**Background**
Club pilots who race by onboard video want a four-rotor racing aircraft that comes ready built. They add only their own battery pack and radio receiver. We are a small maker of moulded and machined model-aircraft parts and electronics, and we sell through specialist dealers, who also do the repairs.

**Goals**
- 280 mm between diagonally opposite rotor axes.
- 4.4 N static thrust from each rotor, on 11.1 V and about 533 W in all.
- Total thrust at least twice the weight with a pack and receiver of 200 g and an action camera of 100 g.
- With that camera aboard, no more than a tenth of the rotors' shake in hover may reach it. Pilots fix it with their own tape or band.
- A forward video camera that can be set from level to at least 20° up.
- A pilot on the ground can tell nose from tail, by day and at dusk.
- Packs are changed without tools. Dealers can repair a break at one rotor with hand tools and a soldering iron.

**Constraints**
- 3,000 aircraft a year.
- Under 500 g without pack, receiver and action camera.
- Takes three-cell packs up to 95 x 35 x 27 mm with an XT60 plug, and dealers' RP-SMA video antennas.
- Stows without tools, propellers on, in a tray 370 x 370 x 80 mm, with the action camera off.
- Survives a flat drop of 0.3 m at full weight, and bears its own weight when it tips over.
- Flown in dry weather over grass and dust, 0 to 40 °C.
- We stock no carbon sheet, and our moulds take at most two side slides.

## Design

**1. What the aircraft must bear**

Full flying mass is 440 g empty plus 200 g and 100 g, so 740 g or 7.3 N. Four rotors at 4.4 N give 17.6 N, 2.4 times that. A hard pull therefore loads a 100 g camera with about 0.1 x 17.6 / 0.74 = 2.4 N, and I use 3 N. Flight loads are small. Drops and tip-overs load the frame far more.

**2. Propellers that clear the nose**

The motors stand at x ±101.5 and y ±96.5 mm, which gives the 280 mm diagonal. A 127 mm propeller passes the canopy with about 14 mm to spare. A 152 mm one would turn slower for the same thrust, but leaves about 1 mm, so it loses.

Each propeller sits directly on a 2204 outrunner of 2,300 rpm/V. Ideal power for 4.4 N through this disc is 4.4^1.5 / √(2 x 1.2 x 0.0127) = 53 W. The motor takes 12 x 11.1 = 133 W, so propeller and motor together must reach 40%. I estimate 10 A at 21,000 rpm, which needs 0.00415 x 9.5 = 0.039 N m against 0.048 rated. Two 3 x 7 x 3 mm bearings guide each shaft, and a circlip under the lower one takes the thrust.

The propellers are moulded nylon, which bends in a strike. Two turn each way. The clockwise pair has left-handed studs and nuts, so drag tightens all four.

**3. A pack bay between two plates**

A pack on the roof would compete with the action camera and antenna for room. I put it between a floor and a roof 29 mm apart, where 27 mm of pack plus 1.4 mm of strap under its edges fits. It slides in from behind until it meets the flight controller's rear spacers.

Its centre then lies 46 mm behind the rotors' middle, and the action camera's deck 55 mm ahead. A 190 g pack pulls 190 x 46 = 8,700 g mm aft, and a 100 g camera 5,500 forward, so they partly balance.

The strap's rear slots lie behind the roof and hold packs of 85 mm and longer. A shorter pack would need the front slots, where the strap runs under the roof and leaves only about 24 mm for the pack. So a loose foam block of 45 x 35 x 27 mm, about 1.3 g, comes in the box. It isn't in the model yet. It is slit every 5 mm, tears to length by hand and goes in ahead of a short pack. With 25 mm of it, a 70 mm pack ends where a 95 mm one does, 93 mm behind the rotors' middle and past the strap's rear edge at 89. At 190 g it then pulls 190 x 58 = 11,000 g mm aft, which puts the aircraft's balance 3 mm further back than a long pack does.

The roof is 1.6 mm glass-epoxy, the stiffest laminate in stock. The floor is the 2 mm main board, and a bottom plate of the same 1.6 mm sheet backs it and insulates its underside.

**4. Arms that can be sold as spares**

A frame moulded in one piece would be scrapped with its first broken arm, so the arms are separate. A flat arm of 4 mm glass-epoxy, 22 mm wide and 87 mm long, weighs 14 g and gives 3 x 21,000 x 117 / 87³ = 11 N/mm upward. It still lacks a foot.

The moulded arm, in PA6 with 30% glass, weighs about 15 g with foot and motor pad. Its two walls are 1.8 mm thick under the flutes and 12.5 mm high at the slimmest. With that section all along, and 6,000 MPa, it gives 3 x 6,000 x 586 / 87³ = 16 N/mm. At the slimmest place, 32.5 mm from the rotor's axis, thrust stresses it by only 4.4 x 32.5 x 6.25 / 586 = 1.5 MPa.

Two M2.5 screws from each plate hold an arm in brass inserts, and three pins locate it. The speed controller lies in the open middle cell, under the propeller's air.

**5. An action camera on soft feet**

Bolted down, the camera would take all the shake. Its deck stands on four hollow silicone dampers of about 1.8 N/mm each. With 104 g it swings at √(7,200 / 0.104) / 2π = 42 Hz. The rotors hover at 200 Hz or more, so about 1 / ((200/42)² - 1) = 5% gets through. Silicone stays soft over the whole temperature range. The pilot's tape or band passes through the deck's two side windows and the 6.9 mm gap below.

**6. A tilting camera behind a fixed window**

Two 6 mm square aluminium posts join the plates at the nose. The video camera's cradle pivots between them from 0 to 25°, and two screws clamp it by friction. The same posts carry the canopy's screws, so the canopy comes off without disturbing the tilt.

**7. Telling nose from tail**

The canopy has two ears, the side fins sweep up toward the rear, and the propellers are white in front and black behind. A headlight shines through an arch in the canopy. An 80 mm light bar closes the tail.

That bar stands in the pack's way, so it plugs into two sockets, 37.4 mm apart inside, and lifts off by hand.

**8. An antenna that folds**

Upright, the antenna's tip stands 67.3 + 84 = 151 mm high, far above the tray. A friction hinge lays it back flat, to 72 mm. It screws onto an RP-SMA jack in the roof.

**9. Power and leads**

- The main board carries 4 x 12 = 48 A from the XT60 plug to four ears, where the speed controllers' leads are soldered. How thick its copper must be to stay cool enough has yet to be worked out. A capacitor stands under each arm's root.
- Three phase leads run on along each arm to its motor.
- The 5 V sockets have four pins or more and the 11.1 V video sockets three, so no plug matches a socket of the other voltage.
- The transmitter's 75 mm lead lies in a loop, which lets the roof lift 50 mm with it plugged in.

**Making, at 3,000 a year**

- Arms, canopy, fins, cradle, propellers and tail frame: injection moulded. Arm, canopy and cradle use two slides each. The walls of the arm's cells lean 0.6° for draft, and 3.5° where the mould's halves shut on each other.
- Plates and deck: routed and drilled like bare circuit boards, with the corners of their windows rounded to 0.9 mm or more for the cutter.
- Dampers: pressed in silicone and stripped off a core pin.
- Posts and fin brackets: sawn from the same 6 mm square bar, drilled and tapped. The posts' ends are milled.
- Propeller nuts and lamp bezel: turned from bar.
- Tail window: laser-cut acrylic.
- Main, flight, tail and lamp boards: etched glass-epoxy, with the parts placed and reflowed.
- Bought: motors, speed controllers, camera, transmitter, antenna, connectors, lamp lens, strap, foam block, cable ties, spacers, inserts, screws and M3 nuts.

**Assembly and service**

1. Solder plug, capacitors, sockets and headlight to the main board, and lay it on the bottom plate.
2. Bolt on the flight controller and plug in its leads.
3. Join camera, cradle and posts on the bench, then stand them in the board and screw them from below.
4. Build each arm with inserts, speed controller and motor. Stand it on its pins, screw it and solder its leads.
5. Fit brackets, transmitter, antenna jack and dampers to the roof. Screw the roof down, plug in the transmitter and add the deck.
6. Fit antenna, canopy, fins, strap and tail light. Propellers go on last, after the motors' rotation is checked.

To change an arm, take off the canopy and the camera deck, which covers two of the roof's screws. Free and lift the roof, undo the two screws below and unsolder three leads. Motor and speed controller move to the new arm.

**Check against the brief**

- 280 mm diagonal: met, 280.1 mm.
- 4.4 N a rotor at 11.1 V and 533 W: to be tested.
- Twice the flying weight: 2.4 times, if the thrust is reached; to be tested with it.
- Under 500 g: met, 440 g.
- Shake at the action camera: about 5% by calculation, to be tested. A 40 g camera swings at 64 Hz and gets about 12%.
- Camera tilt: met, 0 to 25°, though the canopy must come off to set it. At 25° the upper corners of the camera's board press about 0.2 mm into two of the soft dampers, so the cradle's stop must move to about 22°, where they clear.
- Nose from tail, day and dusk: to be tested in flight.
- Pack change without tools: met, though the tail light must be lifted off each time.
- Arm repair: met. The front arms leave only 57 mm in line with the canopy's screws, so these need a short bit in a ratchet.
- Packs up to 95 x 35 x 27 mm: met, with the strap in the rear slots, which lie behind the roof. A pack too short for them needs the foam block ahead of it, which shifts the balance aft. Without the block it uses the front slots, under the roof, and may be only about 24 mm thick.
- XT60 and RP-SMA: met. Peak current of 4 x 16 = 64 A briefly exceeds the plug's 60 A, so the flight controller needs a throttle limit that keeps the four motors' sum below that before release.
- Tray: met, 330 x 320 x 72 mm with the antenna folded.
- Drop and tip-over: to be tested. I estimate that the roof buckles at 1,100 N, against 660 N in the drop.
- Dry weather, grass and dust, 0 to 40 °C: to be tested. Motors and boards are unsealed, to let air cool them.
- 3,000 a year, no carbon, two slides at most: met.

Three more points stay open. The arms' first vibration modes lie within the rotors' speed range, which the flight controller must filter. That cleans its readings but doesn't relieve the arms, so their stress at resonance must be calculated, and their walls deepened if it is too high. The motor supply has neither fuse nor switch, and pulling the plug is the only full cut-off. Either a fuse must be found that carries the peak current and opens on a short, or the buyer must be asked whether the aircraft may go without. Seen from above, the plug's middle is only √(76² + 16²) - 63.5 = 14 mm from the rear right propeller's disc, so a motor that runs on can cut the hand that reaches for it. Safe reach to the plug is therefore missed, and the plug must move clear of the blades before release. Beside the pack it can go only 5 mm further forward before it meets the arm, which gains 1 mm. The middle of the roof's rear edge lies √(101.5² + 42.5²) - 63.5 = 47 mm from the discs. For that place it has to be worked out how leads for 48 A pass the pack, what holds the plug against a pull, and whether the packs' own leads reach. The model doesn't have this change yet: it still shows the plug beside the pack.

design.py (build123d, millimetres) builds the pieces and their assembly, and ends with product, the parts list, where each made piece names the folder of its shop programs. Its other words: bodies: what moves as one, the first standing still; joins: how the copies of a body hold; joints: a tree, each at 0 in the pose drawn; holds_by: the pair that keeps a setting, or hand, or load; flexible: thin and springy; cables: drawn only; order: each copy with the way it comes from, and how far; show: about six seconds of the product at work; comes_out: pulls right out; in_place: wound, tied or threaded where it sits; yearly: how many are made in a year; spec: the ratings, loads, sizes and flows of such a product; drives: what moves each axis; tools: tool points with their payload; balances: it walks, flies, swims or balances. Part 1 of 2:

FILE: design.py
"""FPV racing quadcopter, 280 mm. The nose points to -y, the aircraft's left is +x, the foot spikes stand on z = 0."""
import functools
import math

from build123d import *


# ---- Rotor axes: front left, front right, rear right, rear left
MOTOR_X, MOTOR_Y = 101.5, 96.5
SWEEP = 30  # of each arm from the cross axis
CORNERS = [(1, -1), (-1, -1), (-1, 1), (1, 1)]
ROTORS = ["front left", "front right", "rear right", "rear left"]
BLADE_ANGLES = [33, -40, 48, -34]

# ---- Levels
PLATE_T = 1.6
MAIN_T, BOARD_T = 2, 1.6
FLOOR_Z, ROOF_Z = 10.5, 39.5  # the faces between which the arms stand
MAIN_Z = FLOOR_Z - MAIN_T
BOTTOM_Z = MAIN_Z - PLATE_T
TOP_Z = ROOF_Z + PLATE_T
DECK_Z = 48
PAD_Z = 22  # motor seat

# ---- Fastenings
M2, M25, M3, M5 = 2, 2.5, 3, 5
CLEAR_M2, CLEAR_M25, CLEAR_M3 = 2.2, 2.7, 3.2
# Heat-set inserts: the body is thread + 1, the catalogue's hole. The knurls, 3.9 and 3.4 across, melt into the hole's wall and are not drawn
INSERT_D, SMALL_INSERT_D, INSERT_L = M25 + 1, M2 + 1, 4
INSERT_GRIP, INSERT_HOLE_L = 0.08, 5.8  # the hole is this tight on the body, so 0.48 under the knurl, and deep enough for the melt
DRAFT, SHUT_OFF = 0.6, 3.5  # of walls, and of those with a window in which the mould's halves shut on each other

# ---- Arm: x runs outward along it and is 0 on the motor axis; z is the aircraft's
ARM_HALF, ARM_INNER = 11, 8.8
ARM_CREST = [(-87, ROOF_Z), (-80, ROOF_Z), (-68, 35.8), (-60, 33), (-57, 32.4), (-54.5, 33.2), (-51.5, 33.2), (-40, 29.8), (-32.5, 26), (-27.5, 26.3), (-17, 22.5), (-14, PAD_Z)]
ARM_KEEL = [(6, PAD_Z), (5.2, 10), (2, 0), (-2.5, 0), (-6.2, 8), (-20, 10.5), (-31, 13.2), (-40, 15), (-71, 14.8), (-74.3, FLOOR_Z), (-82.8, FLOOR_Z), (-83.3, 17), (-86.3, 24)]
ARM_FLUTES = [((-86, 16.5), (-57, 31.5)), ((-62, 33.5), (-44, 12.5)), ((-30, 7.5), (6, 20.5))]  # centre lines of the truss pattern
FLUTE_W, FLUTE_FLOOR, FLUTE_DEPTH = 8.6, 5, 0.4
RIB_XS, RIB_T, CELL_R = (-53, -29), 2.2, 1.5
BRIDGE_X, BRIDGE_Z = -89.5, 36.5  # bar that ties the walls under the top plate
PORTAL_X, JAMB = -81.6, 1.2  # foot of the wall between portal and root cell; its jambs are this thick and this wide
TOP_BOSS_X, FOOT_BOSS_X, BOSS_Y = -87, -78, 7.3
BOSS_D, BOSS_H = 6.8, 7.2
LOCATOR_D, LOCATOR_HOLE, LOCATOR_L, LEAD_IN = 1.8, 2, 1.5, 0.4
FOOT_LOCATORS = [(-81.6, 9.5), (-81.6, -9.5)]  # two pins under the foot stand in the main board
PAD_D, PAD_T, PAD_BEVEL, PAD_RELIEF = 27.5, 3, 0.6, 7
HEAD_ROOM = 6.5  # the walls are scalloped inside for the motor screws' heads
GUSSET_T, GUSSET_IN = 2.2, (8.4, 5.6)  # behind each spike: its inner edge at the foot and under the pad
ESC_SIZE, ESC_TOP = (26, 15, 5.4), 20  # 12 A controller in its sleeve
ESC_X = sum(RIB_XS) / 2
TIE_W, TIE_T = 2.5, 1

# ---- Motor 2204: z is 0 on its seat
BELL_D, BELL_H, STUD_L = 27.5, 18, 11.5
MOTOR_HOLES = [(r * math.cos(math.radians(a)), r * math.sin(math.radians(a))) for r, a in ((9.5, 40), (8, 130), (9.5, 220), (8, 310))]  # M3 on 19 and 16
BASE_H, BASE_FLOOR, TUBE_D = 6.2, 3, 9
STATOR_D, STATOR_H, STATOR_Z, SLOTS = 22, 4, 8, 12
MAGNETS, AIR_GAP, YOKE_BORE, YOKE_Z = 14, 0.2, 25.2, (6.6, 13)
SHAFT_D, BEARING_D, BEARING_W, BEARING_ZS = 3, 7, 3, (1.5, 11)  # 683 bearings
CLIP_GROOVE, CLIP_D, CLIP_T = 2.3, 6, 0.6  # DIN 6799
VENTS, VENT_W = 5, 7.2

# ---- Propeller 5 x 3
HUB_D, HUB_H, HUB_BORE, ROOT_R = 11, 6.5, 5.1, 1.2
BLADE_Z = 3.2  # the middle of every chord
# radius, chord, blade angle, thickness, the tail's bluntness against the nose's, and how far the chord is set back
BLADE = [(3, 7, 18, 3, 1, 0), (6, 7, 22, 2.9, 1, 0), (10, 8.6, 27, 2.5, 0.7, 0), (16, 11, 27, 2, 0.45, 0), (24, 12.4, 23, 1.6, 0.45, 0), (34, 12.4, 18.5, 1.35, 0.45, 0),
         (46, 10.8, 14.5, 1.15, 0.45, 0), (55, 8.6, 12, 1, 0.45, 0), (59, 7.2, 11, 0.95, 0.45, 0.1), (62, 5, 11, 0.85, 0.45, 0.6), (63.5, 2.6, 11, 0.75, 0.5, 1.4)]
CAMBER, BLADE_TAIL = 0.3, 0.3  # camber as a share of the thickness; the rounded trailing edge is as thin as nylon fills
NUT_AF, NUT_HEX_H, NUT_H, NUT_CONE_D, NUT_TIP_R = 10, 1.8, 10.4, 8.9, 2.4
NUT_PITCH, NUT_DRILL, NUT_MOUTH = 0.8, 4.2, 5.4  # left-handed on the clockwise rotors, so that drag tightens it
NUT_FULL_THREAD, TAP_LEAD = STUD_L - HUB_H + 0.3, 2 * NUT_PITCH  # full thread runs past the stud's tip; a bottoming tap's lead comes on top
NUT_THREAD = NUT_FULL_THREAD + TAP_LEAD
NUT_DRILL_L = NUT_THREAD + 1.5 * NUT_PITCH

# ---- Plates
TOP_HALF, FLOOR_HALF = 26, 34
TOP_EAR, FLOOR_EAR = (-81, 12.2), (-70.5, 13)  # ear edge along the arm, and half its width
TAIL_Y, TAIL_CHAMFER, TOP_TAIL_Y = 106.5, 10, 54
FORK_HALF, FORK_Y, JAW_HALF = 17, -78.3, 9.5  # the camera stands in the top plate's fork
TOP_SLOTS, TOP_SLOT_X, TOP_SLOT = (26.5, -13.5), 17, (23, 3)
CHEVRON_TIPS, CHEVRON_L, CHEVRON_HALF, CHEVRON_NOTCH = (21.5, -4), 18, 9.5, 11.5
TOP_PILOTS = (41, 16)
STRAP_SLOTS, STRAP_SLOT_X, STRAP_SLOT = (79, 24.5), 14.5, (29, 2.4)
ARROW_TAILS, ARROW_L, ARROW_HALF = (89, 69, 49), 12, 6.5
LAMP_NOTCH = 8.5
TOOLING_HOLES, TOOLING_D = [(28.5, 39), (-28.5, -14.5)], 1.5
CORNER_R = 0.9  # the router leaves the inside corners round

# ---- Camera deck and dampers
DECK_Y, DAMPER_X, DAMPER_Y = -55.25, 19.25, 18.75
DAMPERS = [(sx * DAMPER_X, DECK_Y + sy * DAMPER_Y) for sx, sy in CORNERS]
DAMPER_D, DAMPER_BELLY, DAMPER_FOOT, DAMPER_LIP, DAMPER_BORE = 9, 9.4, 7.8, 2, 3
DAMPER_NECK, DAMPER_WALL = 6.8, 0.7  # hollow balls of 30 Shore A, 1.8 N/mm each: the deck swings at about 42 Hz with 100 g
DECK_EYE, DECK_SIDE, DECK_WAIST, DECK_HOLE = 4.8, 22, 14, 4

# ---- Fins: outline as (y, z)
FIN_T, FIN_EDGE_R = 1.7, 0.8
FIN_CREST = [(48.5, 68.5), (30, 68), (10, 65.8), (-10, 62.6), (-30, 58.8), (-50, 54), (-62, 49.8), (-68, 46.6), (-70, 44), (-68.5, 42), (-64, 41.4)]
FIN_HEEL = [(31, 31.2), (34, 33), (35.1, 38), (36.1, 44), (39, 50.5), (44, 56), (49.8, 62), (52, 66), (51, 68), (48.5, 68.5)]
FIN_CHIN = [(-38.5, 41.4), (-34.6, 40.4), (-32.8, 36.5), (-31, 32.6), (-28, 31.2)]
FIN_BLISTER = [(34, 42.4, 61.5, 0.2), (22, 42.2, 59.3, 1.1), (-29, 42.3, 49.6, 1.2), (-43, 43.2, 44.8, 0.3)]  # y, z from, z to, height
FIN_SCREW_Y, FIN_SCREW_Z, FIN_RECESS = 18, 36.7, (7.4, 0.7)
FIN_NOTCH = (-46.7, 41, 2.9)  # clears the front arm's screw: y, z, radius
BAR = 6  # square bar of the posts and fin brackets
BRACKET_L, BRACKET_SCREW_X, BRACKET_SCREW_Y = 44, 23.3, 12.5  # bracket's length

# ---- Canopy: a dome, whose round shoulder runs on down as the skirt
CANOPY_WALL, SHOULDER_Z, CANOPY_FLARE, CANOPY_RIM = 1.5, 38, 1.08, 0.8  # the hem reaches 8% further forward than the shoulder
# y, half width at the shoulder, and as (x, z) the cheek, the ear's crest and its root; the crown
CANOPY_DOME = [(-72, 25.6, (23.6, 52), (18.2, 63), (15.6, 60.2), 62.4), (-82, 25.4, (22.9, 50.8), (17.2, 60.2), (14.8, 57.9), 60.2), (-90, 24.9, (21.8, 49.2), (16, 56.8), (13.9, 55.3), 57.6),
               (-97, 23.4, (20, 47.2), (14.5, 52.5), (12.7, 52), 54.3), (-102, 20.8, (17.6, 45), (13, 48.4), (11.4, 48.8), 51.1), (-106, 16.9, (14.4, 43), (11, 45), (9.6, 45.6), 47.6),
               (-109, 11.8, (10.2, 41.2), (7.6, 42.5), (6.5, 42.9), 44), (-110.8, 4.5, (3.9, 39.4), (3, 40), (2.4, 40.2), 40.6)]
CANOPY_EDGE = [(-74.3, 63.3), (-78.5, 58.3), (-82, 53.5), (-84, 48.8), (-85.8, 45.2), (-88.2, 41.8), (-90, 35), (-89.6, 28), (-86.8, 18), (-83, 9.4)]  # rear edge, (y, z)
CANOPY_CHIN = (-116, 8.6)  # the hem falls toward the nose, for draft
WINDOW_Z, WINDOW, WINDOW_YS = 36.3, (18.6, 25.2, 7.4), (-116, -100)  # width, height, corner; where its cut begins and ends
CANOPY_SCREW_Z, CANOPY_SEAT_X, CANOPY_RECESS = 19.8, 21.6, (5, 11, 5)  # the dish: across its floor, across its mouth, and how deep
POST_X, POST_Y = 16.5, -97
POST_HOLES = [(6, 6.9), (7.4, 8.3)]  # depths tapped and drilled, in the upper and the lower end
TENON_W, TENON_H, TENON_SLOT = 4.2, 1.6, (4.35, 7.4)  # each post stands in a slot of the main board, which keeps it from turning

# ---- Camera: its own y runs back along the lens axis from the board's middle
PIVOT_Z, TILT, TILT_RANGE = 31, 11, (0, 25)
PIVOT_AT = (-11.6, -7.4)  # (y, z) on the camera
CAMERA_W, CAMERA_HOLES, LENS_D, LENS_Y = 32, 27, 14, -19  # the 32 mm board camera, with its four corner holes
CHEEK_T, CHEEK_W, CRADLE_T, CRADLE_EAR = 4, 7.2, 3, 5.7  # the M2 inserts are as long as the cradle is thick

# ---- Lights
LAMP_Z, LAMP_Y = 13, -100  # lamp's axis, and the back of its board
BEZEL_D, BEZEL_L, BEZEL_BORE, LENS_SEAT = 14.5, 10.6, 10, (12.2, 2)
LAMP_LENS_D = 12
LAMP_BOARD = (13.2, 7.5, 5.4, 21)  # half wings, half tongue, z from, z to
TAIL_W, TAIL_H, TAIL_FRAME_T, TAIL_BOARD_T, TAIL_BOARD_Y = 80, 12.5, 3.3, 1, 99.4
TAIL_WINDOW, TAIL_WINDOW_T, TAIL_LEDGE, TAIL_PLAY = (73, 7), 1, 0.6, (0.7, 0.5)
TAIL_TAB_X, TAIL_TAB, TAIL_SLOT_W = 12, (10, 1.8), 1.4  # two tabs of the tail board stand in slots of the main board
PITCH, PIN, PIN_HOLE, HEADER_RISE, HEADER_REACH = 2.54, 0.64, 1, 4.1, 3.4  # 2.54 mm angled headers
TAIL_HEADER_X, LAMP_HEADER_X = 22.5, 10.3
# The tail light plugs into two sockets beside the pack's way, and is lifted off to let a pack slide in
TAIL_PINS, TAIL_SOCKET_H, TAIL_PIN_L, TAIL_RELIEF = 3, 5.7, 4.5, (8.4, 2.4, 1.3)
TAIL_ROW = TAIL_SOCKET_H + PITCH + 1.5  # where the headers' pins pass through the tail board

# ---- Electronics
VOLTS, MOTOR_KV = 11.1, 2300  # three cells; rpm a volt
MOTOR_AMPS, PEAK_AMPS, IDLE_AMPS = 12, 16, 0.5
SUPPLY_LEAD, PHASE_LEAD, SIGNAL_LEAD = 1.8, 1.6, 1.2  # silicone leads of 0.5, 0.35 and 0.13 mm2
XT60_AT, XT60, XT60_MOUTH, XT60_PITCH, XT60_HOLE = (-25.5, 80.5), (8.1, 15.6, 15.5), 7.5, 7.2, 4.5  # the XT60 standard's sizes
CAP_X, CAP_D, CAP_H = -88.6, 8, 10.2  # a can under each arm root
ESC_PADS, ESC_PAD_HOLE = [(-72.6, -3.4), (-72.6, 0), (-72.6, 3.4)], 1.5  # plus, signal, minus
FC_Y, FC_W, FC_HOLES = -20.5, 36, 30.5
SPACER_D, SPACER_H = 7, 6  # the two rear spacers stand proud of the board's edge, and stop the pack
FC_Z = FLOOR_Z + SPACER_H
FC_BOLTS = [(sx * FC_HOLES / 2, FC_Y + sy * FC_HOLES / 2) for sx, sy in CORNERS]
VTX_Y, VTX_SCREW_X, VTX_Z, VTX_SIZE = -44, 11, 33, (27, 26)  # transmitter's size
VTX_SOCKET_Y, CAMERA_SOCKET_Z = 9, -12  # on their own boards; the transmitter's faces the open left side
# sockets: pins, pitch, depth, height; and where they stand: x, y, turn (0: the mouth faces -y)
RECEIVER_SOCKET, PORT_SOCKET, UPRIGHT_SOCKET = (8, 1.25, 5.5, 3.5), (4, 1.25, 5.5, 3.5), (4, 1.25, 3.2, 4.2)
VIDEO_SOCKET = (3, 1.25, 3.2, 4.2)  # one pin fewer than the 5 V sockets, so that no lead fits a socket of the other voltage
RIBBON_SOCKET, SERIAL_SOCKET = (10, 1, 4.3, 2.9), (4, 1, 4.3, 2.9)
PLUG_GRIP = 0.04  # a plug is this much wider than its socket
RECEIVER_AT, PORT_AT = (-30.3, -26.7, -90), (-30.3, -37.5, -90)
SUPPLY_AT, VIDEO_AT = (-22.5, -36, -90), [(6, -56, 0), (-6, -66, 0)]  # flight controller's supply; transmitter and camera
RIBBON_AT, SERIAL_AT, FC_SUPPLY_AT = [(-8, -24.3, -90), (-14.5, -24.3, -90)], (-14.5, -13.2, -90), (-8.4, -11.5, -90)
STRAP_W, STRAP_T, STRAP_HALF, STRAP_TOP = 20, 1.4, 19, 31
BUCKLE, BUCKLE_BAR, BUCKLE_Z = (26, 12), 2.8, 19

# ---- Antenna, on an RP-SMA bulkhead jack (1/4-36)
ANTENNA_Y, HINGE_Z, LEAN = -10.5, 67.3, 49
SMA_D, SMA_PITCH, SMA_HOLE, SMA_AF, SMA_NUT_H, SMA_L = 6.35, 0.706, 6.5, 8, 2, 10.5
SLEEVE_D, SLEEVE_TOP, KNUCKLE_W = 9.4, 62.5, 4.4
WHIP_L, WHIP_TIP_D = 84, 7.8

UP = (Align.CENTER, Align.CENTER, Align.MIN)
DOWN = (Align.CENTER, Align.CENTER, Align.MAX)
SIDES = (1, -1)


# ---------------------------------------------------------------- Places and outlines
def heading(sx, sy):
    return math.degrees(math.atan2(sy * math.sin(math.radians(SWEEP)), sx * math.cos(math.radians(SWEEP))))


ARMS = [Location((sx * MOTOR_X, sy * MOTOR_Y, 0), (0, 0, heading(sx, sy))) for sx, sy in CORNERS]
REAR_LEFT = ARMS[3]
CAMERA = Pos(0, POST_Y, PIVOT_Z) * Rot(-TILT, 0, 0) * Pos(0, -PIVOT_AT[0], -PIVOT_AT[1])


def spot(place, x, y, z=0):
    """A point of a placed piece, in the aircraft's frame."""
    return tuple((place * Pos(x, y, z)).position)


def on_arms(points):
    return [spot(arm, x, y)[:2] for arm in ARMS for x, y in points]


TOP_SCREWS = on_arms([(TOP_BOSS_X, s * BOSS_Y) for s in SIDES])
FOOT_SCREWS = on_arms([(FOOT_BOSS_X, s * BOSS_Y) for s in SIDES])
POSTS = [(s * POST_X, POST_Y) for s in SIDES]
BRACKET_SCREWS = [(sx * BRACKET_SCREW_X, sy * BRACKET_SCREW_Y) for sx, sy in CORNERS]
VTX_SCREWS = [(s * VTX_SCREW_X, VTX_Y) for s in SIDES]
TAIL_HEADERS = [(s * TAIL_HEADER_X, TAIL_BOARD_Y - PITCH / 2) for s in SIDES]
LAMP_HEADERS = [(s * LAMP_HEADER_X, LAMP_Y + HEADER_REACH) for s in SIDES]


def rounded(points):
    """A face through corners (x, y) or (x, y, radius)."""
    path = []
    for before, corner, after in zip(points[-1:] + points[:-1], points, points[1:] + points[:1]):
        at, radius = Vector(*corner[:2]), corner[2] if len(corner) > 2 else 0
        back, ahead = (Vector(*before[:2]) - at).normalized(), (Vector(*after[:2]) - at).normalized()
        half = math.acos(back.dot(ahead)) / 2
        reach, middle = radius / math.tan(half), (back + ahead).normalized() * (radius / math.sin(half) - radius)
        path.append((at + back * reach, at + middle, at + ahead * reach) if radius else (at,))
    edges = [Edge.make_three_point_arc(*arc) for arc in path if len(arc) == 3]
    edges += [Edge.make_line(a[-1], b[0]) for a, b in zip(path, path[1:] + path[:1])]
    face = Face(Wire(edges))
    return face if face.normal_at().Z > 0 else -face


def both_sides(half):
    """A whole outline from its +x half."""
    return half + [(-x, *rest) for x, *rest in reversed(half) if x]


def ear(size, half_width):
    """The ear under or over the rear left arm: where it leaves the plate's side, and its two corners."""
    near, far = (spot(REAR_LEFT, size[0], s * size[1])[:2] for s in (-1, 1))
    return (half_width, near[1] - (near[0] - half_width) * math.tan(math.radians(SWEEP))), near, far


def forward(point, radius):
    return (point[0], -point[1], radius)


def holes(points, diameter):
    with Locations(*points):
        Circle(diameter / 2, mode=Mode.SUBTRACT)


def run(height, angle=DRAFT):
    """How far a wall leans over that height."""
    return abs(height) * math.tan(math.radians(angle))


def pocket_rim(x0, x1, half, z, corner):
    return Pos(0, 0, z) * rounded([(x0, -half, corner), (x1, -half, corner), (x1, half, corner), (x0, half, corner)]).outer_wire()


def pocket(x0, x1, half, z0, z1, corner=0, end_draft=DRAFT):
    """A rectangular pocket with draft: full size at z0, narrower at z1. Its wall at x1 may lean further."""
    less = run(z1 - z0)
    return Solid.make_loft([pocket_rim(x0, x1, half, z0, corner), pocket_rim(x0 + less, x1 - run(z1 - z0, end_draft), half - less, z1, corner)], ruled=True)


def peg(x, y, z0, z1, diameter):
    """A round boss or pin with draft: full size at z0, narrower at z1."""
    return Solid.make_cone(diameter / 2, diameter / 2 - run(z1 - z0), abs(z1 - z0), Plane((x, y, z0), x_dir=(1, 0, 0), z_dir=(0, 0, z1 - z0)))


def locator(x, y, z, up):
    """A locating pin with a lead-in, which stands up (1) or down (-1) from z."""
    radius = LOCATOR_D / 2
    pin = turned([(0, 0), (radius, 0), (radius - 0.02, up * (LOCATOR_L - 1.5 * LEAD_IN)), (radius - LEAD_IN, up * LOCATOR_L), (0, up * LOCATOR_L)])
    return Pos(x, y, z) * pin


def turned(profile):
    """Revolves (radius, z) corners, each with an optional radius, about z."""
    return Solid.revolve(Plane.XZ * rounded(profile), 360, Axis.Z)


def ring(bore, outside, z0, z1):
    return turned([(bore / 2, z0), (outside / 2, z0), (outside / 2, z1), (bore / 2, z1)])


# ---------------------------------------------------------------- Arm
def arm_root_cell():
    """The cell at the root, which the upper mould half forms. Its end walls lean further round the portal and the speed controller's notch."""
    top, knee, foot, rims = ROOF_Z + 1, ESC_TOP + 0.5, FLOOR_Z - 1, []
    for z in (top, knee, foot):
        back = PORTAL_X - run(z - foot, SHUT_OFF)
        front = RIB_XS[0] - RIB_T / 2 - run(top - max(z, knee)) - run(knee - min(z, knee), SHUT_OFF)
        rims.append(pocket_rim(back, front, ARM_INNER - run(top - z), z, CELL_R))
    return Solid.make_loft(rims, ruled=True)


def make_arm():
    with BuildPart() as arm:
        with BuildSketch(Plane.XZ):
            add(rounded(ARM_CREST + ARM_KEEL))
        extrude(amount=ARM_HALF, both=True)
        # three open cells between the side walls, and the portal at the root
        add(arm_root_cell(), mode=Mode.SUBTRACT)
        add(pocket(RIB_XS[0] + RIB_T / 2 - 0.3, RIB_XS[1] - RIB_T / 2 + 0.3, ARM_INNER, -1, ROOF_Z, CELL_R), mode=Mode.SUBTRACT)
        add(pocket(RIB_XS[1] + RIB_T / 2 - 0.3, PAD_D, ARM_INNER, -1, ROOF_Z, CELL_R), mode=Mode.SUBTRACT)
        add(pocket(BRIDGE_X - 5, PORTAL_X - JAMB, ARM_INNER, FLOOR_Z - 1, BRIDGE_Z, end_draft=SHUT_OFF), mode=Mode.SUBTRACT)
        add(pocket(BRIDGE_X, PORTAL_X + 2, ARM_INNER - JAMB, FLOOR_Z - 1, BRIDGE_Z), mode=Mode.SUBTRACT)
        # the speed controller seats in a notch of each cross rib
        add(pocket(RIB_XS[0] - 3, RIB_XS[1] + 3, ESC_SIZE[1] / 2 + 0.5, -1, ESC_TOP), mode=Mode.SUBTRACT)
        # bridge and screw bosses
        add(pocket(BRIDGE_X, TOP_BOSS_X + 1, BOSS_Y, ROOF_Z, BRIDGE_Z))
        for s in SIDES:
            add(peg(TOP_BOSS_X, s * BOSS_Y, ROOF_Z, ROOF_Z - BOSS_H, BOSS_D))
            add(peg(FOOT_BOSS_X, s * BOSS_Y, FLOOR_Z, FLOOR_Z + BOSS_H, BOSS_D))
            add(Pos(0, s * ARM_INNER) * pocket(PORTAL_X - JAMB + 0.3, FOOT_BOSS_X, JAMB - 0.1, FLOOR_Z, FLOOR_Z + BOSS_H))  # web from jamb to boss
            rims = [Wire.make_polygon([(-half, s * inner, z), (half, s * inner, z), (half, s * (ARM_HALF - 0.4), z), (-half, s * (ARM_HALF - 0.4), z)])
                    for half, inner, z in ((GUSSET_T / 2 - 0.25, GUSSET_IN[0], 0), (GUSSET_T / 2, GUSSET_IN[1], PAD_Z - PAD_T + 0.5))]
            add(Solid.make_loft(rims, ruled=True))
        add([locator(TOP_BOSS_X, 0, ROOF_Z, 1), *(locator(x, y, FLOOR_Z, -1) for x, y in FOOT_LOCATORS)])
        # truss pattern, sunk into both side walls
        for start, end in ARM_FLUTES:
            along = Vector(end[0] - start[0], 0, end[1] - start[1])
            for s in SIDES:
                wall = Plane(((start[0] + end[0]) / 2, s * ARM_HALF, (start[1] + end[1]) / 2), x_dir=along, z_dir=(0, s, 0))
                rims = [wall.offset(0.05) * Wire.make_rect(along.length, FLUTE_W), wall.offset(-FLUTE_DEPTH) * Wire.make_rect(along.length - FLUTE_W + FLUTE_FLOOR, FLUTE_FLOOR)]
                add(Solid.make_loft(rims, ruled=True), mode=Mode.SUBTRACT)
        # motor pad
        under = PAD_Z - PAD_T
        add([peg(x, y, -1, PAD_Z, HEAD_ROOM) for x, y in MOTOR_HOLES], mode=Mode.SUBTRACT)
        add(turned([(PAD_RELIEF / 2, under), (PAD_D / 2 - 1.3, under), (PAD_D / 2, under + PAD_BEVEL), (PAD_D / 2, PAD_Z), (PAD_RELIEF / 2, PAD_Z)]))
        with Locations(Plane.XY.offset(PAD_Z)), Locations(*MOTOR_HOLES):
            Hole(CLEAR_M3 / 2, PAD_T)
        with Locations(*[(TOP_BOSS_X, s * BOSS_Y, ROOF_Z) for s in SIDES], *[(FOOT_BOSS_X, s * BOSS_Y, FLOOR_Z) for s in SIDES]):
            Hole((INSERT_D - INSERT_GRIP) / 2, INSERT_HOLE_L)
    return arm.part


# ---------------------------------------------------------------- Frame plates
def make_top_plate():
    side, near, far = ear(TOP_EAR, TOP_HALF)
    edge_y = -far[1] + (TOP_HALF - far[0]) / math.tan(math.radians(SWEEP))
    half = [(15.5, TOP_TAIL_Y, 4), (16.5, 61.5, 4), (*far, 2.5), (*near, 1), (*side, 6), forward(side, 6), forward(near, 1), (TOP_HALF, edge_y, 5),
            (TOP_HALF, -78, 10), (22.3, -89, 20), (20.6, -98.5, 5), (15.5, -103.2, 3), (JAW_HALF, -103.2, 1), (JAW_HALF, -91.5, 1.5),
            (FORK_HALF, -91.5, 1.5), (FORK_HALF, FORK_Y, 1.5), (11, FORK_Y, 1), (9, FORK_Y + 3, 1.5)]
    with BuildPart() as plate:
        with BuildSketch():
            add(rounded(both_sides(half)))
            with Locations(*[(s * TOP_SLOT_X, y) for s in SIDES for y in TOP_SLOTS]):
                SlotOverall(*TOP_SLOT, rotation=90, mode=Mode.SUBTRACT)
            for tip in CHEVRON_TIPS:
                add(rounded([(0, tip, CORNER_R), (CHEVRON_HALF, tip + CHEVRON_L, CORNER_R), (0, tip + CHEVRON_NOTCH, 1), (-CHEVRON_HALF, tip + CHEVRON_L, CORNER_R)]), mode=Mode.SUBTRACT)
            holes(TOP_SCREWS + POSTS + BRACKET_SCREWS + VTX_SCREWS, CLEAR_M25)
            holes(on_arms([(TOP_BOSS_X, 0)]) + [(0, y) for y in TOP_PILOTS], LOCATOR_HOLE)
            holes(DAMPERS, DAMPER_NECK)
            holes([(0, ANTENNA_Y)], SMA_HOLE)
        extrude(amount=PLATE_T)
    return plate.part


def floor_outline(inset):
    """What main board and bottom plate share; the board's nose is set in, to lie inside the canopy."""
    side, near, far = ear(FLOOR_EAR, FLOOR_HALF)
    edge_y = far[1] - (FLOOR_HALF - far[0]) / math.tan(math.radians(SWEEP))
    half = [(FLOOR_HALF - TAIL_CHAMFER, TAIL_Y, 1.5), (FLOOR_HALF, TAIL_Y - TAIL_CHAMFER, 1.5), (FLOOR_HALF, edge_y, 2), (*near, 2), (*side, 2), forward(side, 2), forward(near, 2), forward(far, 2),
            (25.2 - inset, -76, 4), (25.2 - inset, -90, 30), (22.8 - inset, -102 + inset / 3, 14), (16 - inset / 2, -110 + inset, 10), (LAMP_NOTCH, -113.4 + inset, 1), (LAMP_NOTCH, LAMP_Y, CORNER_R)]
    with BuildSketch(mode=Mode.PRIVATE) as floor:
        add(rounded(both_sides(half)))
        with Locations(*[(s * STRAP_SLOT_X, y) for s in SIDES for y in STRAP_SLOTS]):
            SlotOverall(*STRAP_SLOT, rotation=90, mode=Mode.SUBTRACT)
        for tail in ARROW_TAILS:
            add(rounded([(0, tail - ARROW_L, CORNER_R), (ARROW_HALF, tail, CORNER_R), (-ARROW_HALF, tail, CORNER_R)]), mode=Mode.SUBTRACT)
        holes(FOOT_SCREWS + POSTS, CLEAR_M25)
        holes(FC_BOLTS, CLEAR_M3)
        holes(TOOLING_HOLES, TOOLING_D)
    return floor.sketch


def make_bottom_plate():
    """Backs the main board, and insulates its underside."""
    with BuildPart() as plate:
        with BuildSketch():
            add(floor_outline(0))
            # windows give room to the solder joints of plug, headers, sockets and leads
            with Locations(XT60_AT):
                SlotCenterToCenter(XT60_PITCH, XT60[0], rotation=90, mode=Mode.SUBTRACT)
            with Locations(*TAIL_HEADERS):
                SlotCenterToCenter((TAIL_PINS - 1) * PITCH, 3.4, mode=Mode.SUBTRACT)
            with Locations(*LAMP_HEADERS):
                SlotCenterToCenter(PITCH, 2.6, mode=Mode.SUBTRACT)
            for (x, y, turn), pins, behind in ((RECEIVER_AT, RECEIVER_SOCKET[0], 1.7), (PORT_AT, PORT_SOCKET[0], 1.7), (SUPPLY_AT, UPRIGHT_SOCKET[0], -0.45)):
                with Locations((x + behind, y)):
                    SlotCenterToCenter((pins - 1) * PORT_SOCKET[1], 2.4, rotation=turn, mode=Mode.SUBTRACT)
            for arm in ARMS:
                with Locations(arm * Pos(ESC_PADS[1][0] + 2, 0)):
                    RectangleRounded(9, 2 * ESC_PADS[2][1] + 5, 2, mode=Mode.SUBTRACT)
            # lightening windows
            with Locations((0, FC_Y), (0, -66)):
                RectangleRounded(22, 30, 4, mode=Mode.SUBTRACT)
        extrude(amount=PLATE_T)
    return plate.part


def make_camera_deck():
    with BuildPart() as deck:
        with BuildSketch():
            half = [(7, DECK_WAIST, 3), (DAMPER_X - 3, DAMPER_Y + 2), (DECK_SIDE, DAMPER_Y), (DECK_SIDE, -DAMPER_Y), (DAMPER_X - 3, -DAMPER_Y - 2), (7, -DECK_WAIST, 3)]
            add(rounded(both_sides(half)))
            with GridLocations(2 * DAMPER_X, 2 * DAMPER_Y, 2, 2):
                Circle(DECK_EYE)
                Circle(DAMPER_NECK / 2, mode=Mode.SUBTRACT)
            for s in SIDES:
                add(rounded([(s * 4.5, 0, 3), (s * 16, 12.5, CORNER_R), (s * 16, -12.5, CORNER_R)]), mode=Mode.SUBTRACT)
                add(rounded([(0, s * 4.6, 2), (6, s * 9.8, CORNER_R), (-6, s * 9.8, CORNER_R)]), mode=Mode.SUBTRACT)
            Circle(DECK_HOLE / 2, mode=Mode.SUBTRACT)
        extrude(amount=PLATE_T)
    return deck.part


def damper_room():
    """The hollow of a damper, which opens wide at the bottom; z is 0 under the top plate."""
    low, high = PLATE_T, DECK_Z - ROOF_Z
    neck, foot, belly = (d / 2 - DAMPER_WALL for d in (DAMPER_NECK, DAMPER_FOOT, DAMPER_BELLY))
    bore, top = DAMPER_BORE / 2, high + PLATE_T + DAMPER_LIP
    with BuildPart() as room:
        with BuildSketch(Plane.XZ):
            with BuildLine():
                ball = ThreePointArc((foot, low + 0.4), (belly, (low + high) / 2), (foot, high - 0.4))
                Polyline(ball @ 1, (neck, high), (neck, high + 0.5), (bore, high + PLATE_T), (bore, top), (0, top), (0, -DAMPER_LIP), (neck, -DAMPER_LIP), (neck, low), ball @ 0)
            make_face()
        revolve(axis=Axis.Z)
    return room.part


def make_damper():
    low, high = PLATE_T, DECK_Z - ROOF_Z
    neck, lip, top, room = DAMPER_NECK / 2, DAMPER_D / 2, high + PLATE_T, damper_room()
    with BuildPart() as damper:
        with BuildSketch(Plane.XZ):
            with BuildLine():
                ball = ThreePointArc((DAMPER_FOOT / 2, low), (DAMPER_BELLY / 2, (low + high) / 2), (DAMPER_FOOT / 2, high))
                Polyline(ball @ 1, (neck, high), (neck, top), (0, top), (0, 0), (neck, 0), (neck, low), ball @ 0)
            make_face()
            for inner, outer in ((0, -DAMPER_LIP), (top, top + DAMPER_LIP)):
                add(rounded([(0, inner), (lip, inner, 0.4), (lip, outer, 1.2), (0, outer)]))
        revolve(axis=Axis.Z)
        add(room, mode=Mode.SUBTRACT)
    return damper.part


# ---------------------------------------------------------------- Fins
def fin_blister(x):
    """The wedge that is pressed out of a fin, standing on the face at x."""
    rims = []
    for y, z0, z1, height in FIN_BLISTER:
        bevel = min(1.6, (z1 - z0) / 3)
        rims.append(Wire.make_polygon([(x - 0.05, y, z0), (x + height, y, z0 + bevel), (x + height, y, z1 - bevel), (x - 0.05, y, z1)]))
    return Solid.make_loft(rims, ruled=True)


def make_left_fin():
    with BuildPart() as fin:
        with BuildSketch(Plane.YZ):
            with BuildLine():
                Spline(*FIN_CREST)
                Line(FIN_CREST[-1], FIN_CHIN[0])
                Spline(*FIN_CHIN)
                Line(FIN_CHIN[-1], FIN_HEEL[0])
                Spline(*FIN_HEEL)
            make_face()
        extrude(amount=FIN_T, dir=(1, 0, 0))
        fillet(fin.faces().sort_by(Axis.X)[-1].edges(), FIN_EDGE_R)
        with Locations(Plane.YZ), Locations(FIN_NOTCH[:2]):
            Hole(FIN_NOTCH[2])
        add(fin_blister(FIN_T))
        add(fin_blister(0), mode=Mode.SUBTRACT)
        with Locations(Plane.YZ.offset(FIN_T)), Locations(*[(s * FIN_SCREW_Y, FIN_SCREW_Z) for s in SIDES]):
            Cone(FIN_RECESS[0] / 2 - FIN_RECESS[1], FIN_RECESS[0] / 2, FIN_RECESS[1], align=DOWN, mode=Mode.SUBTRACT)
            Hole(CLEAR_M2 / 2)
    return fin.part


def make_right_fin():
    left = make_left_fin()
    with BuildPart() as fin:
        add(left)
        mirror(about=Plane.YZ, mode=Mode.REPLACE)
    return fin.part


def make_fin_bracket():
    """Square bar along y, its top on z = 0 and the fin's face on x = 0."""
    with BuildPart() as bracket:
        Box(BAR, BRACKET_L, BAR, align=(Align.MAX, Align.CENTER, Align.MAX))
        with Locations(*[(BRACKET_SCREW_X - TOP_HALF, s * BRACKET_SCREW_Y) for s in SIDES]):
            Hole(M25 / 2)
        with Locations(Plane.YZ), Locations(*[(s * FIN_SCREW_Y, FIN_SCREW_Z - ROOF_Z) for s in SIDES]):
            Hole(M2 / 2)
    return bracket.part


# ---------------------------------------------------------------- Canopy and camera mount
def canopy_inside(x, y, z):
    """Where a point of the canopy's outside lies on its inside."""
    (back, width, *_, crown), nose = CANOPY_DOME[0], CANOPY_DOME[-1][0]
    return (x * (1 - CANOPY_WALL / width), back + (y - back) * (1 - CANOPY_WALL / (back - nose)), SHOULDER_Z + (z - SHOULDER_Z) * (1 - CANOPY_WALL / (crown - SHOULDER_Z)))


@functools.cache
def canopy_body(inside):
    """The dome with its ears, and the skirt under it: the outside, or the room within."""
    at = canopy_inside if inside else lambda *point: point
    sections, up = [], Vector(0, 0, 1)
    for y, half, cheek, crest, root, crown in CANOPY_DOME:
        left, right = ([Vector(at(s * x, y, z)) for x, z in ((half, SHOULDER_Z), cheek, crest, root)] for s in SIDES)
        top = at(0, y, crown)
        if inside:
            edges = [Edge.make_spline([left[0], left[1], left[3], top, right[3], right[1], right[0]], [up, -up], scale=False)]
        else:
            cheeks = [Edge.make_spline(side[:3], [up, (side[2] - side[1]).normalized()], scale=False) for side in (left, right)]
            edges = [cheeks[0], Edge.make_line(*left[2:]), Edge.make_three_point_arc(left[3], top, right[3]), Edge.make_line(right[3], right[2]), cheeks[1]]
        sections.append(Wire([*edges, Edge.make_line(right[0], left[0])]))
    dome, back = Solid.make_loft(sections), CANOPY_DOME[0][0]
    shoulder = dome.faces().sort_by(Axis.Z)[0].outer_wire()
    hem = shoulder.transform_geometry(Matrix([[1, 0, 0, 0], [0, CANOPY_FLARE, 0, back * (1 - CANOPY_FLARE)], [0, 0, 1, BOTTOM_Z - SHOULDER_Z], [0, 0, 0, 1]]))
    return Solid.make_loft([hem, shoulder], ruled=True).fuse(dome)


def canopy_behind(chin=CANOPY_CHIN):
    """All that lies behind the canopy's rear edge and under its hem, which falls to the chin."""
    edge = [(-60, y, z) for y, z in CANOPY_EDGE]
    rest = [edge[-1], *[(-60, y, z) for y, z in (chin, (-160, chin[1] - 4), (-160, -30), (-30, -30), (-30, 100), (-60, 100))], edge[0]]
    return Solid.extrude(Face(Wire([Edge.make_spline(edge), *Wire.make_polygon(rest, close=False).edges()])), (120, 0, 0))


def canopy_pads():
    """Seats inside the canopy that lie against the nose posts."""
    pads = []
    for s in SIDES:
        face = POST_X + BAR / 2
        plan = [(face - 0.05, POST_Y - 7.5), (face + 0.04, POST_Y + 4.2), (face + 3.9, POST_Y + 4), (face + 2.6, POST_Y - 1), (face + 0.6, POST_Y - 5)]
        rims = [Wire.make_polygon([(s * (x + 0.04), y, CANOPY_SCREW_Z + up * (4.2 + (POST_Y - y) * 0.02)) for x, y in plan]) for up in SIDES]
        pads.append(Solid.make_loft(rims, ruled=True))
    return pads


def canopy_screw_holes(s):
    """Recess and hole of the screw on one side."""
    seat = Plane((s * CANOPY_SEAT_X, POST_Y, CANOPY_SCREW_Z), x_dir=(0, 1, 0), z_dir=(s, 0, 0))
    return Solid.make_cone(CANOPY_RECESS[0] / 2, CANOPY_RECESS[1] / 2, CANOPY_RECESS[2], seat).fuse(Solid.make_cylinder(CLEAR_M2 / 2, 3, seat.offset(-2.5)))


def window_rim(grow, y=None, sunk=0, count=24):
    """The window's outline, grown all round: upright at y, or else following the canopy's face, sunk behind it."""
    (width, height, corner), outside = WINDOW, canopy_body(False)
    x, z = width / 2 + grow, height / 2 + grow
    half = Wire([edge for edge in rounded([(0, -z), (x, -z, corner + grow), (x, z, corner + grow), (0, z)]).edges() if edge.center().X > 0.1])
    points = []
    for p in half.positions([k / count for k in range(count + 1)]):
        sight = Axis((p.X, WINDOW_YS[0], WINDOW_Z + p.Y), (0, 1, 0))
        points.append((p.X, y or min(hit.Y for hit, normal in outside.find_intersection_points(sight)) + sunk, WINDOW_Z + p.Y))
    return Wire([Edge.make_spline([(s * x, y, z) for x, y, z in points[::s]], parameters=list(range(count + 1))) for s in SIDES])


@functools.cache
def canopy_front():
    """The outside, with the camera's window, whose rim is bevelled, and the rounded arch over the headlight."""
    window = [window_rim(1.6 * CANOPY_RIM, WINDOW_YS[0]), window_rim(1.4 * CANOPY_RIM, sunk=-0.4 * CANOPY_RIM), window_rim(0, sunk=CANOPY_RIM), window_rim(-1, WINDOW_YS[1])]
    arch = []
    for y, play in ((WINDOW_YS[0], 1.5), (WINDOW_YS[1] - 4, 0.2)):
        radius = BEZEL_D / 2 + play
        bow = Edge.make_circle(radius, Plane((0, y, LAMP_Z), x_dir=(1, 0, 0), z_dir=(0, -1, 0)), 10, 170)
        arch.append(Wire([bow, *Wire.make_polygon([bow @ 1, (-radius - 1.8, y, BOTTOM_Z), (radius + 1.8, y, BOTTOM_Z), bow @ 0], close=False).edges()]))
    outside = canopy_body(False)
    with BuildPart(mode=Mode.PRIVATE) as front:
        add(outside)
        add(Solid.make_loft(arch, ruled=True), mode=Mode.SUBTRACT)
        rim = front.edges(Select.NEW).filter_by(lambda edge: edge.center().Z > BOTTOM_Z + 1 and edge.center().Y < WINDOW_YS[0] + 5)
        fillet(rim, CANOPY_RIM)
        add(Solid.make_loft(window, ruled=True), mode=Mode.SUBTRACT)
    return front.part


def make_canopy():
    front = canopy_front()
    with BuildPart() as canopy:
        add(front)
        add(canopy_body(True), mode=Mode.SUBTRACT)
        add(canopy_behind(), mode=Mode.SUBTRACT)
        add(canopy_pads())
        add([canopy_screw_holes(s) for s in SIDES], mode=Mode.SUBTRACT)
    return canopy.part


def make_nose_post():
    """Square bar between the plates, on the aircraft's z."""
    with BuildPart() as post:
        with Locations((0, 0, FLOOR_Z)):
            Box(BAR, BAR, ROOF_Z - FLOOR_Z, align=UP)
            Box(TENON_W, BAR, TENON_H, align=DOWN)
        chamfer(post.edges().group_by(Axis.Z)[0].filter_by(Axis.Y), LEAD_IN)
        for z, (tapped, drilled) in zip((ROOF_Z, FLOOR_Z - TENON_H), POST_HOLES):
            with Locations((0, 0, z)):
                Hole(M25 / 2, tapped)
                Hole((M25 - 0.45) / 2, drilled)
        with Locations(Plane.YZ):
            with Locations((0, CANOPY_SCREW_Z)):
                Hole(M2 / 2)
            with Locations((0, PIVOT_Z)):
                Hole(CLEAR_M25 / 2)
    return post.part


CRADLE_FACE = -BOARD_T / 2
CRADLE_HALF = POST_X - BAR / 2
CRADLE_SCREWS = [(s * CAMERA_HOLES / 2, -CAMERA_HOLES / 2) for s in SIDES]


def make_camera_cradle():
    """A bar across the foot of the camera's board, with two cheeks that reach forward between the posts. Its ears meet the posts just past full tilt."""
    (pivot_y, pivot_z), reach = PIVOT_AT, CHEEK_W / 2
    with BuildPart() as cradle:
        with BuildSketch(Plane.XZ.offset(-CRADLE_FACE)):
            inner, top = CRADLE_HALF - CHEEK_T - 0.5, pivot_z + reach + 0.5
            end, over = (CAMERA_HOLES + CRADLE_EAR) / 2, (CRADLE_EAR - CAMERA_HOLES) / 2
            add(rounded(both_sides([(inner, -9.5, 0.5), (inner, top, 0.4), (CRADLE_HALF, top), (CRADLE_HALF, over), (end, over, 2.5), (end, -end, 2.5)])))
            holes(CRADLE_SCREWS, SMALL_INSERT_D - INSERT_GRIP)
        extrude(amount=CRADLE_T)
        for s in SIDES:
            with BuildSketch(Plane.YZ.offset(s * CRADLE_HALF)):
                with BuildLine():
                    nose = CenterArc(PIVOT_AT, reach, 91, 178)
                    Polyline(nose @ 1, (CRADLE_FACE - 1, pivot_z - reach - 0.17), (CRADLE_FACE - 1, pivot_z + reach + 0.17), nose @ 0)
                make_face()
            extrude(amount=CHEEK_T + 0.3, dir=(-s, 0, 0))
        # draft between the cheeks
        gap, lean = CRADLE_HALF - CHEEK_T, math.tan(math.radians(1))
        with BuildSketch():
            add(rounded(both_sides([(gap - (y - pivot_y) * lean, y) for y in (CRADLE_FACE - CRADLE_T, pivot_y - CHEEK_W)])))
        extrude(amount=-CAMERA_W, mode=Mode.SUBTRACT)
        with Locations(Plane.YZ), Locations(PIVOT_AT):
            Hole((INSERT_D - INSERT_GRIP) / 2)
    return cradle.part


# ---------------------------------------------------------------- Propellers
def chord_ends(row):
    """Trailing and leading edge of the blade on +x of an anticlockwise propeller."""
    radius, chord, angle, *_, back = row
    along = Vector(0, math.cos(math.radians(angle)), math.sin(math.radians(angle)))
    return [Vector(radius, 0, BLADE_Z) + along * (s * chord / 2 - back) for s in (-1, 1)]


def aerofoil(row, count=12):
    """A cambered section with a round nose and a thin tail: its back, then its face. At the root it is an oval; at the tip the two meet in a ridge."""
    (trail, lead), thickness, tail = chord_ends(row), row[3], row[4]
    body, points = (thickness - BLADE_TAIL / 2) / (1 + tail), []
    for k in range(2 * count + 1):
        along, out = (1 - math.cos(math.pi * k / count)) / 2, math.sin(math.pi * k / count)
        edge = math.copysign(BLADE_TAIL / 2 * (1 - along), out) if k % count else 0
        height = edge + body * out * (tail + (1 - tail) * along) + CAMBER * thickness * out**2 * (tail < 1)
        points.append(trail + (lead - trail) * along + Vector(0, 0, height))
    rise, fall = Vector(0, 0, BLADE_TAIL / 2 + body * tail * math.pi / count), Vector(0, 0, -body * math.pi / count)
    sides = ((points[:count + 1], (rise, fall)), (points[count:], (fall, rise)))
    return Wire([Edge.make_spline(side, None if row == BLADE[-1] else ends, parameters=list(range(count + 1)), scale=False) for side, ends in sides])


def make_anticlockwise_propeller():
    blade = Solid.make_loft([aerofoil(row) for row in BLADE])
    with BuildPart() as propeller:
        with BuildSketch(Plane.YZ):
            with BuildLine():
                side = ThreePointArc((HUB_D / 2 - 0.1, 0), (HUB_D / 2, HUB_H / 2), (HUB_D / 2 - 0.1, HUB_H))
                Polyline(side @ 1, (0, HUB_H), (0, 0), side @ 0)
            make_face()
        revolve(axis=Axis.Z)
        with PolarLocations(0, 2):
            add(blade)
        # the blades blend into the hub
        fillet(propeller.edges().filter_by(GeomType.BSPLINE).filter_by_position(Axis.X, -HUB_D / 2, HUB_D / 2), ROOT_R)
        Hole(HUB_BORE / 2)
    return propeller.part


def make_clockwise_propeller():
    other = make_anticlockwise_propeller()
    with BuildPart() as propeller:
        add(other)
        mirror(about=Plane.XZ, mode=Mode.REPLACE)
    return propeller.part


def nut_dome():
    """The bullet is an ogive: its foot, shoulder and tip as (radius, z), and the radius of its side."""
    base, rise = NUT_CONE_D / 2, NUT_H - NUT_TIP_R - NUT_HEX_H
    side = (base**2 + rise**2 - NUT_TIP_R**2) / (2 * (base - NUT_TIP_R))
    share = NUT_TIP_R / (side - NUT_TIP_R)
    return (base, NUT_HEX_H), ((side - base) * share, NUT_H - NUT_TIP_R + rise * share), (0, NUT_H), side

def make_propeller_nut():
    foot, shoulder, tip, side = nut_dome()
    with BuildPart() as nut:
        with BuildSketch():
            RegularPolygon(NUT_AF / 2, 6, major_radius=False)
        extrude(amount=NUT_HEX_H)
        with BuildSketch(Plane.XZ):
            with BuildLine():
                Polyline(tip, (0, NUT_HEX_H), foot)
                RadiusArc(foot, shoulder, -side)
                RadiusArc(shoulder, tip, -NUT_TIP_R)
            make_face()
        revolve(axis=Axis.Z)
        point = NUT_DRILL / 2 / math.tan(math.radians(70))
        add(turned([(0, 0), (NUT_MOUTH / 2, 0), (M5 / 2, (NUT_MOUTH - M5) / 2), (M5 / 2, NUT_THREAD), (NUT_DRILL / 2, NUT_THREAD), (NUT_DRILL / 2, NUT_DRILL_L), (0, NUT_DRILL_L + point)]), mode=Mode.SUBTRACT)
    return nut.part


# ---------------------------------------------------------------- Boards and lights
def header_pins(places, pins=2):
    return [(x + (k - (pins - 1) / 2) * PITCH, y) for x, y in places for k in range(pins)]


def make_main_board():
    with BuildPart() as board:
        with BuildSketch():
            add(floor_outline(2))
            with Locations(*[(s * TAIL_TAB_X, TAIL_BOARD_Y + TAIL_BOARD_T / 2) for s in SIDES]):
                SlotCenterToCenter(TAIL_TAB[0] + 1, TAIL_SLOT_W, mode=Mode.SUBTRACT)
            holes([(XT60_AT[0], XT60_AT[1] + s * XT60_PITCH / 2) for s in SIDES], XT60_HOLE)
            holes(header_pins(TAIL_HEADERS, TAIL_PINS) + header_pins(LAMP_HEADERS), PIN_HOLE)
            holes(on_arms(ESC_PADS), ESC_PAD_HOLE)
            holes(on_arms(FOOT_LOCATORS), LOCATOR_HOLE)
            with Locations(*POSTS):
                RectangleRounded(*TENON_SLOT, 0.6, mode=Mode.SUBTRACT)
        extrude(amount=MAIN_T)
    return board.part


def make_flight_board():
    with BuildPart() as board:
        with BuildSketch():
            RectangleRounded(FC_W, FC_W, (FC_W - FC_HOLES) / 2)
            with GridLocations(FC_HOLES, FC_HOLES, 2, 2):
                Circle(CLEAR_M3 / 2, mode=Mode.SUBTRACT)  # the 30.5 mm flight controller pattern
        extrude(amount=BOARD_T)
    return board.part


def make_tail_board():
    """Its own y is the height over the main board."""
    with BuildPart() as board:
        with BuildSketch():
            near, far, deep = TAIL_TAB_X - TAIL_TAB[0] / 2, TAIL_TAB_X + TAIL_TAB[0] / 2, -TAIL_TAB[1]
            add(rounded(both_sides([(TAIL_W / 2, TAIL_H, 0.6), (TAIL_W / 2, 0, 0.6), (far, 0, 0.5), (far, deep, 0.5), (near, deep, 0.5), (near, 0, 0.5)])))
            holes(header_pins([(x, TAIL_ROW) for x, y in TAIL_HEADERS], TAIL_PINS), PIN_HOLE)
        extrude(amount=TAIL_BOARD_T)
    return board.part


def make_tail_frame():
    with BuildPart() as frame:
        with BuildSketch():
            RectangleRounded(TAIL_W, TAIL_H, 0.6)
            RectangleRounded(TAIL_WINDOW[0] - 2 * TAIL_LEDGE, TAIL_WINDOW[1] - 2 * TAIL_LEDGE, 0.5, mode=Mode.SUBTRACT)
        extrude(amount=TAIL_FRAME_T)
        with BuildSketch(Plane.XY.offset(TAIL_FRAME_T)):
            RectangleRounded(TAIL_WINDOW[0] + TAIL_PLAY[0], TAIL_WINDOW[1] + TAIL_PLAY[1], 0.6)
        extrude(amount=-TAIL_WINDOW_T, mode=Mode.SUBTRACT)
        with BuildSketch(), Locations(*[(x, TAIL_ROW - TAIL_H / 2) for x, y in TAIL_HEADERS]):  # room for the headers' solder joints
            RectangleRounded(*TAIL_RELIEF[:2], 0.5)
        extrude(amount=TAIL_RELIEF[2], mode=Mode.SUBTRACT)
    return frame.part


def make_tail_window():
    with BuildPart() as window:
        with BuildSketch():
            RectangleRounded(*TAIL_WINDOW, 0.6)
        extrude(amount=TAIL_WINDOW_T)
    return window.part


def make_lamp_board():
    """Its own y is the height over the main board: the wings rest on that, the tongue bears on the back of its notch."""
    wing, tongue, low, high = LAMP_BOARD[0], LAMP_BOARD[1], LAMP_BOARD[2] - FLOOR_Z, LAMP_BOARD[3] - FLOOR_Z
    with BuildPart() as board:
        with BuildSketch():
            add(rounded(both_sides([(tongue - 1, high, 2), (wing, high - 3.5, 1), (wing, 0, 0.5), (tongue, 0, 0.5), (tongue, low, 4.5)])))
            holes(header_pins([(x, HEADER_RISE) for x, y in LAMP_HEADERS]), PIN_HOLE)
        extrude(amount=BOARD_T)
    return board.part


def make_lamp_bezel():
    outer, seat, depth = BEZEL_D / 2, LENS_SEAT[0] / 2, BEZEL_L - LENS_SEAT[1]
    with BuildPart() as bezel:
        add(turned([(BEZEL_BORE / 2, 0), (outer, 0), (outer, BEZEL_L - 0.5), (outer - 0.5, BEZEL_L), (seat + 0.3, BEZEL_L), (seat, BEZEL_L - 0.3), (seat, depth), (BEZEL_BORE / 2, depth)]))
    return bezel.part


# ---------------------------------------------------------------- Motor (bought as one unit)
def make_motor_base():
    rim, low, high = BELL_D / 2, BEARING_ZS[0] + BEARING_W, BEARING_ZS[1]
    seat, top = BEARING_D / 2, high + BEARING_W
    with BuildPart() as base:
        add(turned([(seat, 0), (rim - 1, 0), (rim - 0.2, 0.8), (rim - 0.2, 1.6), (rim - 0.8, 2.2), (rim - 0.8, 3.4), (rim, 4.6), (rim, BASE_H), (rim - 1.6, BASE_H), (rim - 2, BASE_FLOOR),
                    (TUBE_D / 2 + 0.4, BASE_FLOOR), (TUBE_D / 2 + 0.4, STATOR_Z), (TUBE_D / 2, STATOR_Z), (TUBE_D / 2, top), (seat, top), (seat, high), (seat - 0.5, high), (seat - 0.5, low), (seat, low)]))
        with PolarLocations(rim - 1.2, 4):
            Box(8, 7.5, 4.7, align=UP, mode=Mode.SUBTRACT)
        with Locations(*MOTOR_HOLES):
            Hole(M3 / 2, BASE_FLOOR + 0.5)
    return base.part


def stator_section():
    with BuildSketch(Plane.XY, mode=Mode.PRIVATE) as section:
        Circle(STATOR_D / 2)
        Circle(STATOR_D / 2 - 0.8, mode=Mode.SUBTRACT)
        with PolarLocations(STATOR_D / 2, SLOTS, 180 / SLOTS):
            Rectangle(3, 1.4, mode=Mode.SUBTRACT)
        Circle(TUBE_D / 2 + 1.4)
        with PolarLocations(STATOR_D / 2 - 3, SLOTS):
            Rectangle(5.2, 1.6)
        Circle(TUBE_D / 2, mode=Mode.SUBTRACT)
    return section.sketch


def make_motor_stator():
    with BuildPart() as stator:
        with BuildSketch(Plane.XY.offset(STATOR_Z)):
            add(stator_section())
        extrude(amount=STATOR_H)
    return stator.part


def make_motor_coils():
    middle, inner, outer = STATOR_Z + STATOR_H / 2, TUBE_D / 2 + 1.6, STATOR_D / 2 - 1.1
    with BuildPart() as coil:
        for x, width, height in ((inner, 2.9, STATOR_H + 3.4), (outer, 4.4, STATOR_H + 4.6)):
            with BuildSketch(Plane.YZ.offset(x)), Locations((0, middle)):
                RectangleRounded(width, height, width * 0.42)
        loft()
        with Locations((outer, 0, middle)):
            Box(STATOR_D, 1.6, STATOR_H, mode=Mode.SUBTRACT)
    with BuildPart() as coils:
        add(ring(2 * inner - 1, 2 * inner + 1.4, middle - 4.4, middle - 3))  # the links between the coils
        with PolarLocations(0, SLOTS):
            add(coil.part)
    return coils.part


def make_motor_bell():
    rim, bore, top = BELL_D / 2, YOKE_BORE / 2, BEARING_ZS[1] + BEARING_W
    with BuildPart() as bell:
        add(turned([(0, BELL_H - 1), (SHAFT_D / 2, BELL_H - 1), (SHAFT_D / 2, top), (2.1, top), (2.1, top + 0.6), (4.5, top + 0.6), (5.5, 16.3), (bore, 15.1), (bore, YOKE_Z[1]), (rim, YOKE_Z[1]),
                    (rim, 16.4, 0.4), (HUB_D / 2, BELL_H), (M5 / 2, BELL_H), (M5 / 2, BELL_H + STUD_L - 0.5), (M5 / 2 - 0.5, BELL_H + STUD_L), (0, BELL_H + STUD_L)]))
        with BuildSketch(Plane.XY.offset(YOKE_Z[1] + 1)), PolarLocations(rim - 1, VENTS):
            RectangleRounded(12, VENT_W, 2.5)
        extrude(amount=BELL_H, mode=Mode.SUBTRACT)
    return bell.part


def make_motor_yoke():
    with BuildPart() as yoke:
        add(ring(YOKE_BORE, BELL_D, *YOKE_Z))
    return yoke.part


def make_motor_magnet():
    with BuildPart() as magnet:
        with BuildSketch(Plane.XZ), Locations((STATOR_D / 2 + AIR_GAP, STATOR_Z + STATOR_H / 2)):
            Rectangle((YOKE_BORE - STATOR_D) / 2 - AIR_GAP, STATOR_H + 1.4, align=(Align.MIN, Align.CENTER))
        revolve(axis=Axis.Z, revolution_arc=0.8 * 360 / MAGNETS)
    return magnet.part


def make_motor_shaft():
    shaft, groove, top = SHAFT_D / 2, CLIP_GROOVE / 2, BEARING_ZS[0]
    with BuildPart() as part:
        add(turned([(0, 0), (shaft - 0.2, 0), (shaft, 0.2), (shaft, top - CLIP_T - 0.05), (groove, top - CLIP_T - 0.05), (groove, top), (shaft, top), (shaft, BELL_H - 1), (0, BELL_H - 1)]))
    return part.part


def make_motor_clip():
    with BuildPart() as clip:
        with BuildSketch(Plane.XY.offset(BEARING_ZS[0] - CLIP_T)):
            Circle(CLIP_D / 2 - 0.4)
            Circle(CLIP_GROOVE / 2, mode=Mode.SUBTRACT)
            Rectangle(CLIP_D, CLIP_GROOVE - 0.4, align=(Align.MIN, Align.CENTER), mode=Mode.SUBTRACT)
        extrude(amount=CLIP_T)
    return clip.part


def make_bearing_inner_ring():
    with BuildPart() as inner:
        add(ring(SHAFT_D, 4.3, 0, BEARING_W))
    return inner.part


def make_bearing_outer_ring():
    with BuildPart() as outer:
        add(ring(5.8, BEARING_D, 0, BEARING_W))
        add(ring(4.4, 5.8, 0.3, BEARING_W - 0.3))  # balls and shields
    return outer.part


# ---------------------------------------------------------------- Other bought units
def make_speed_controller():
    with BuildPart() as esc:
        with Locations((ESC_X, 0, ESC_TOP)):
            Box(*ESC_SIZE, align=DOWN)
        fillet(esc.edges().filter_by(Axis.X), 1.8)
    return esc.part
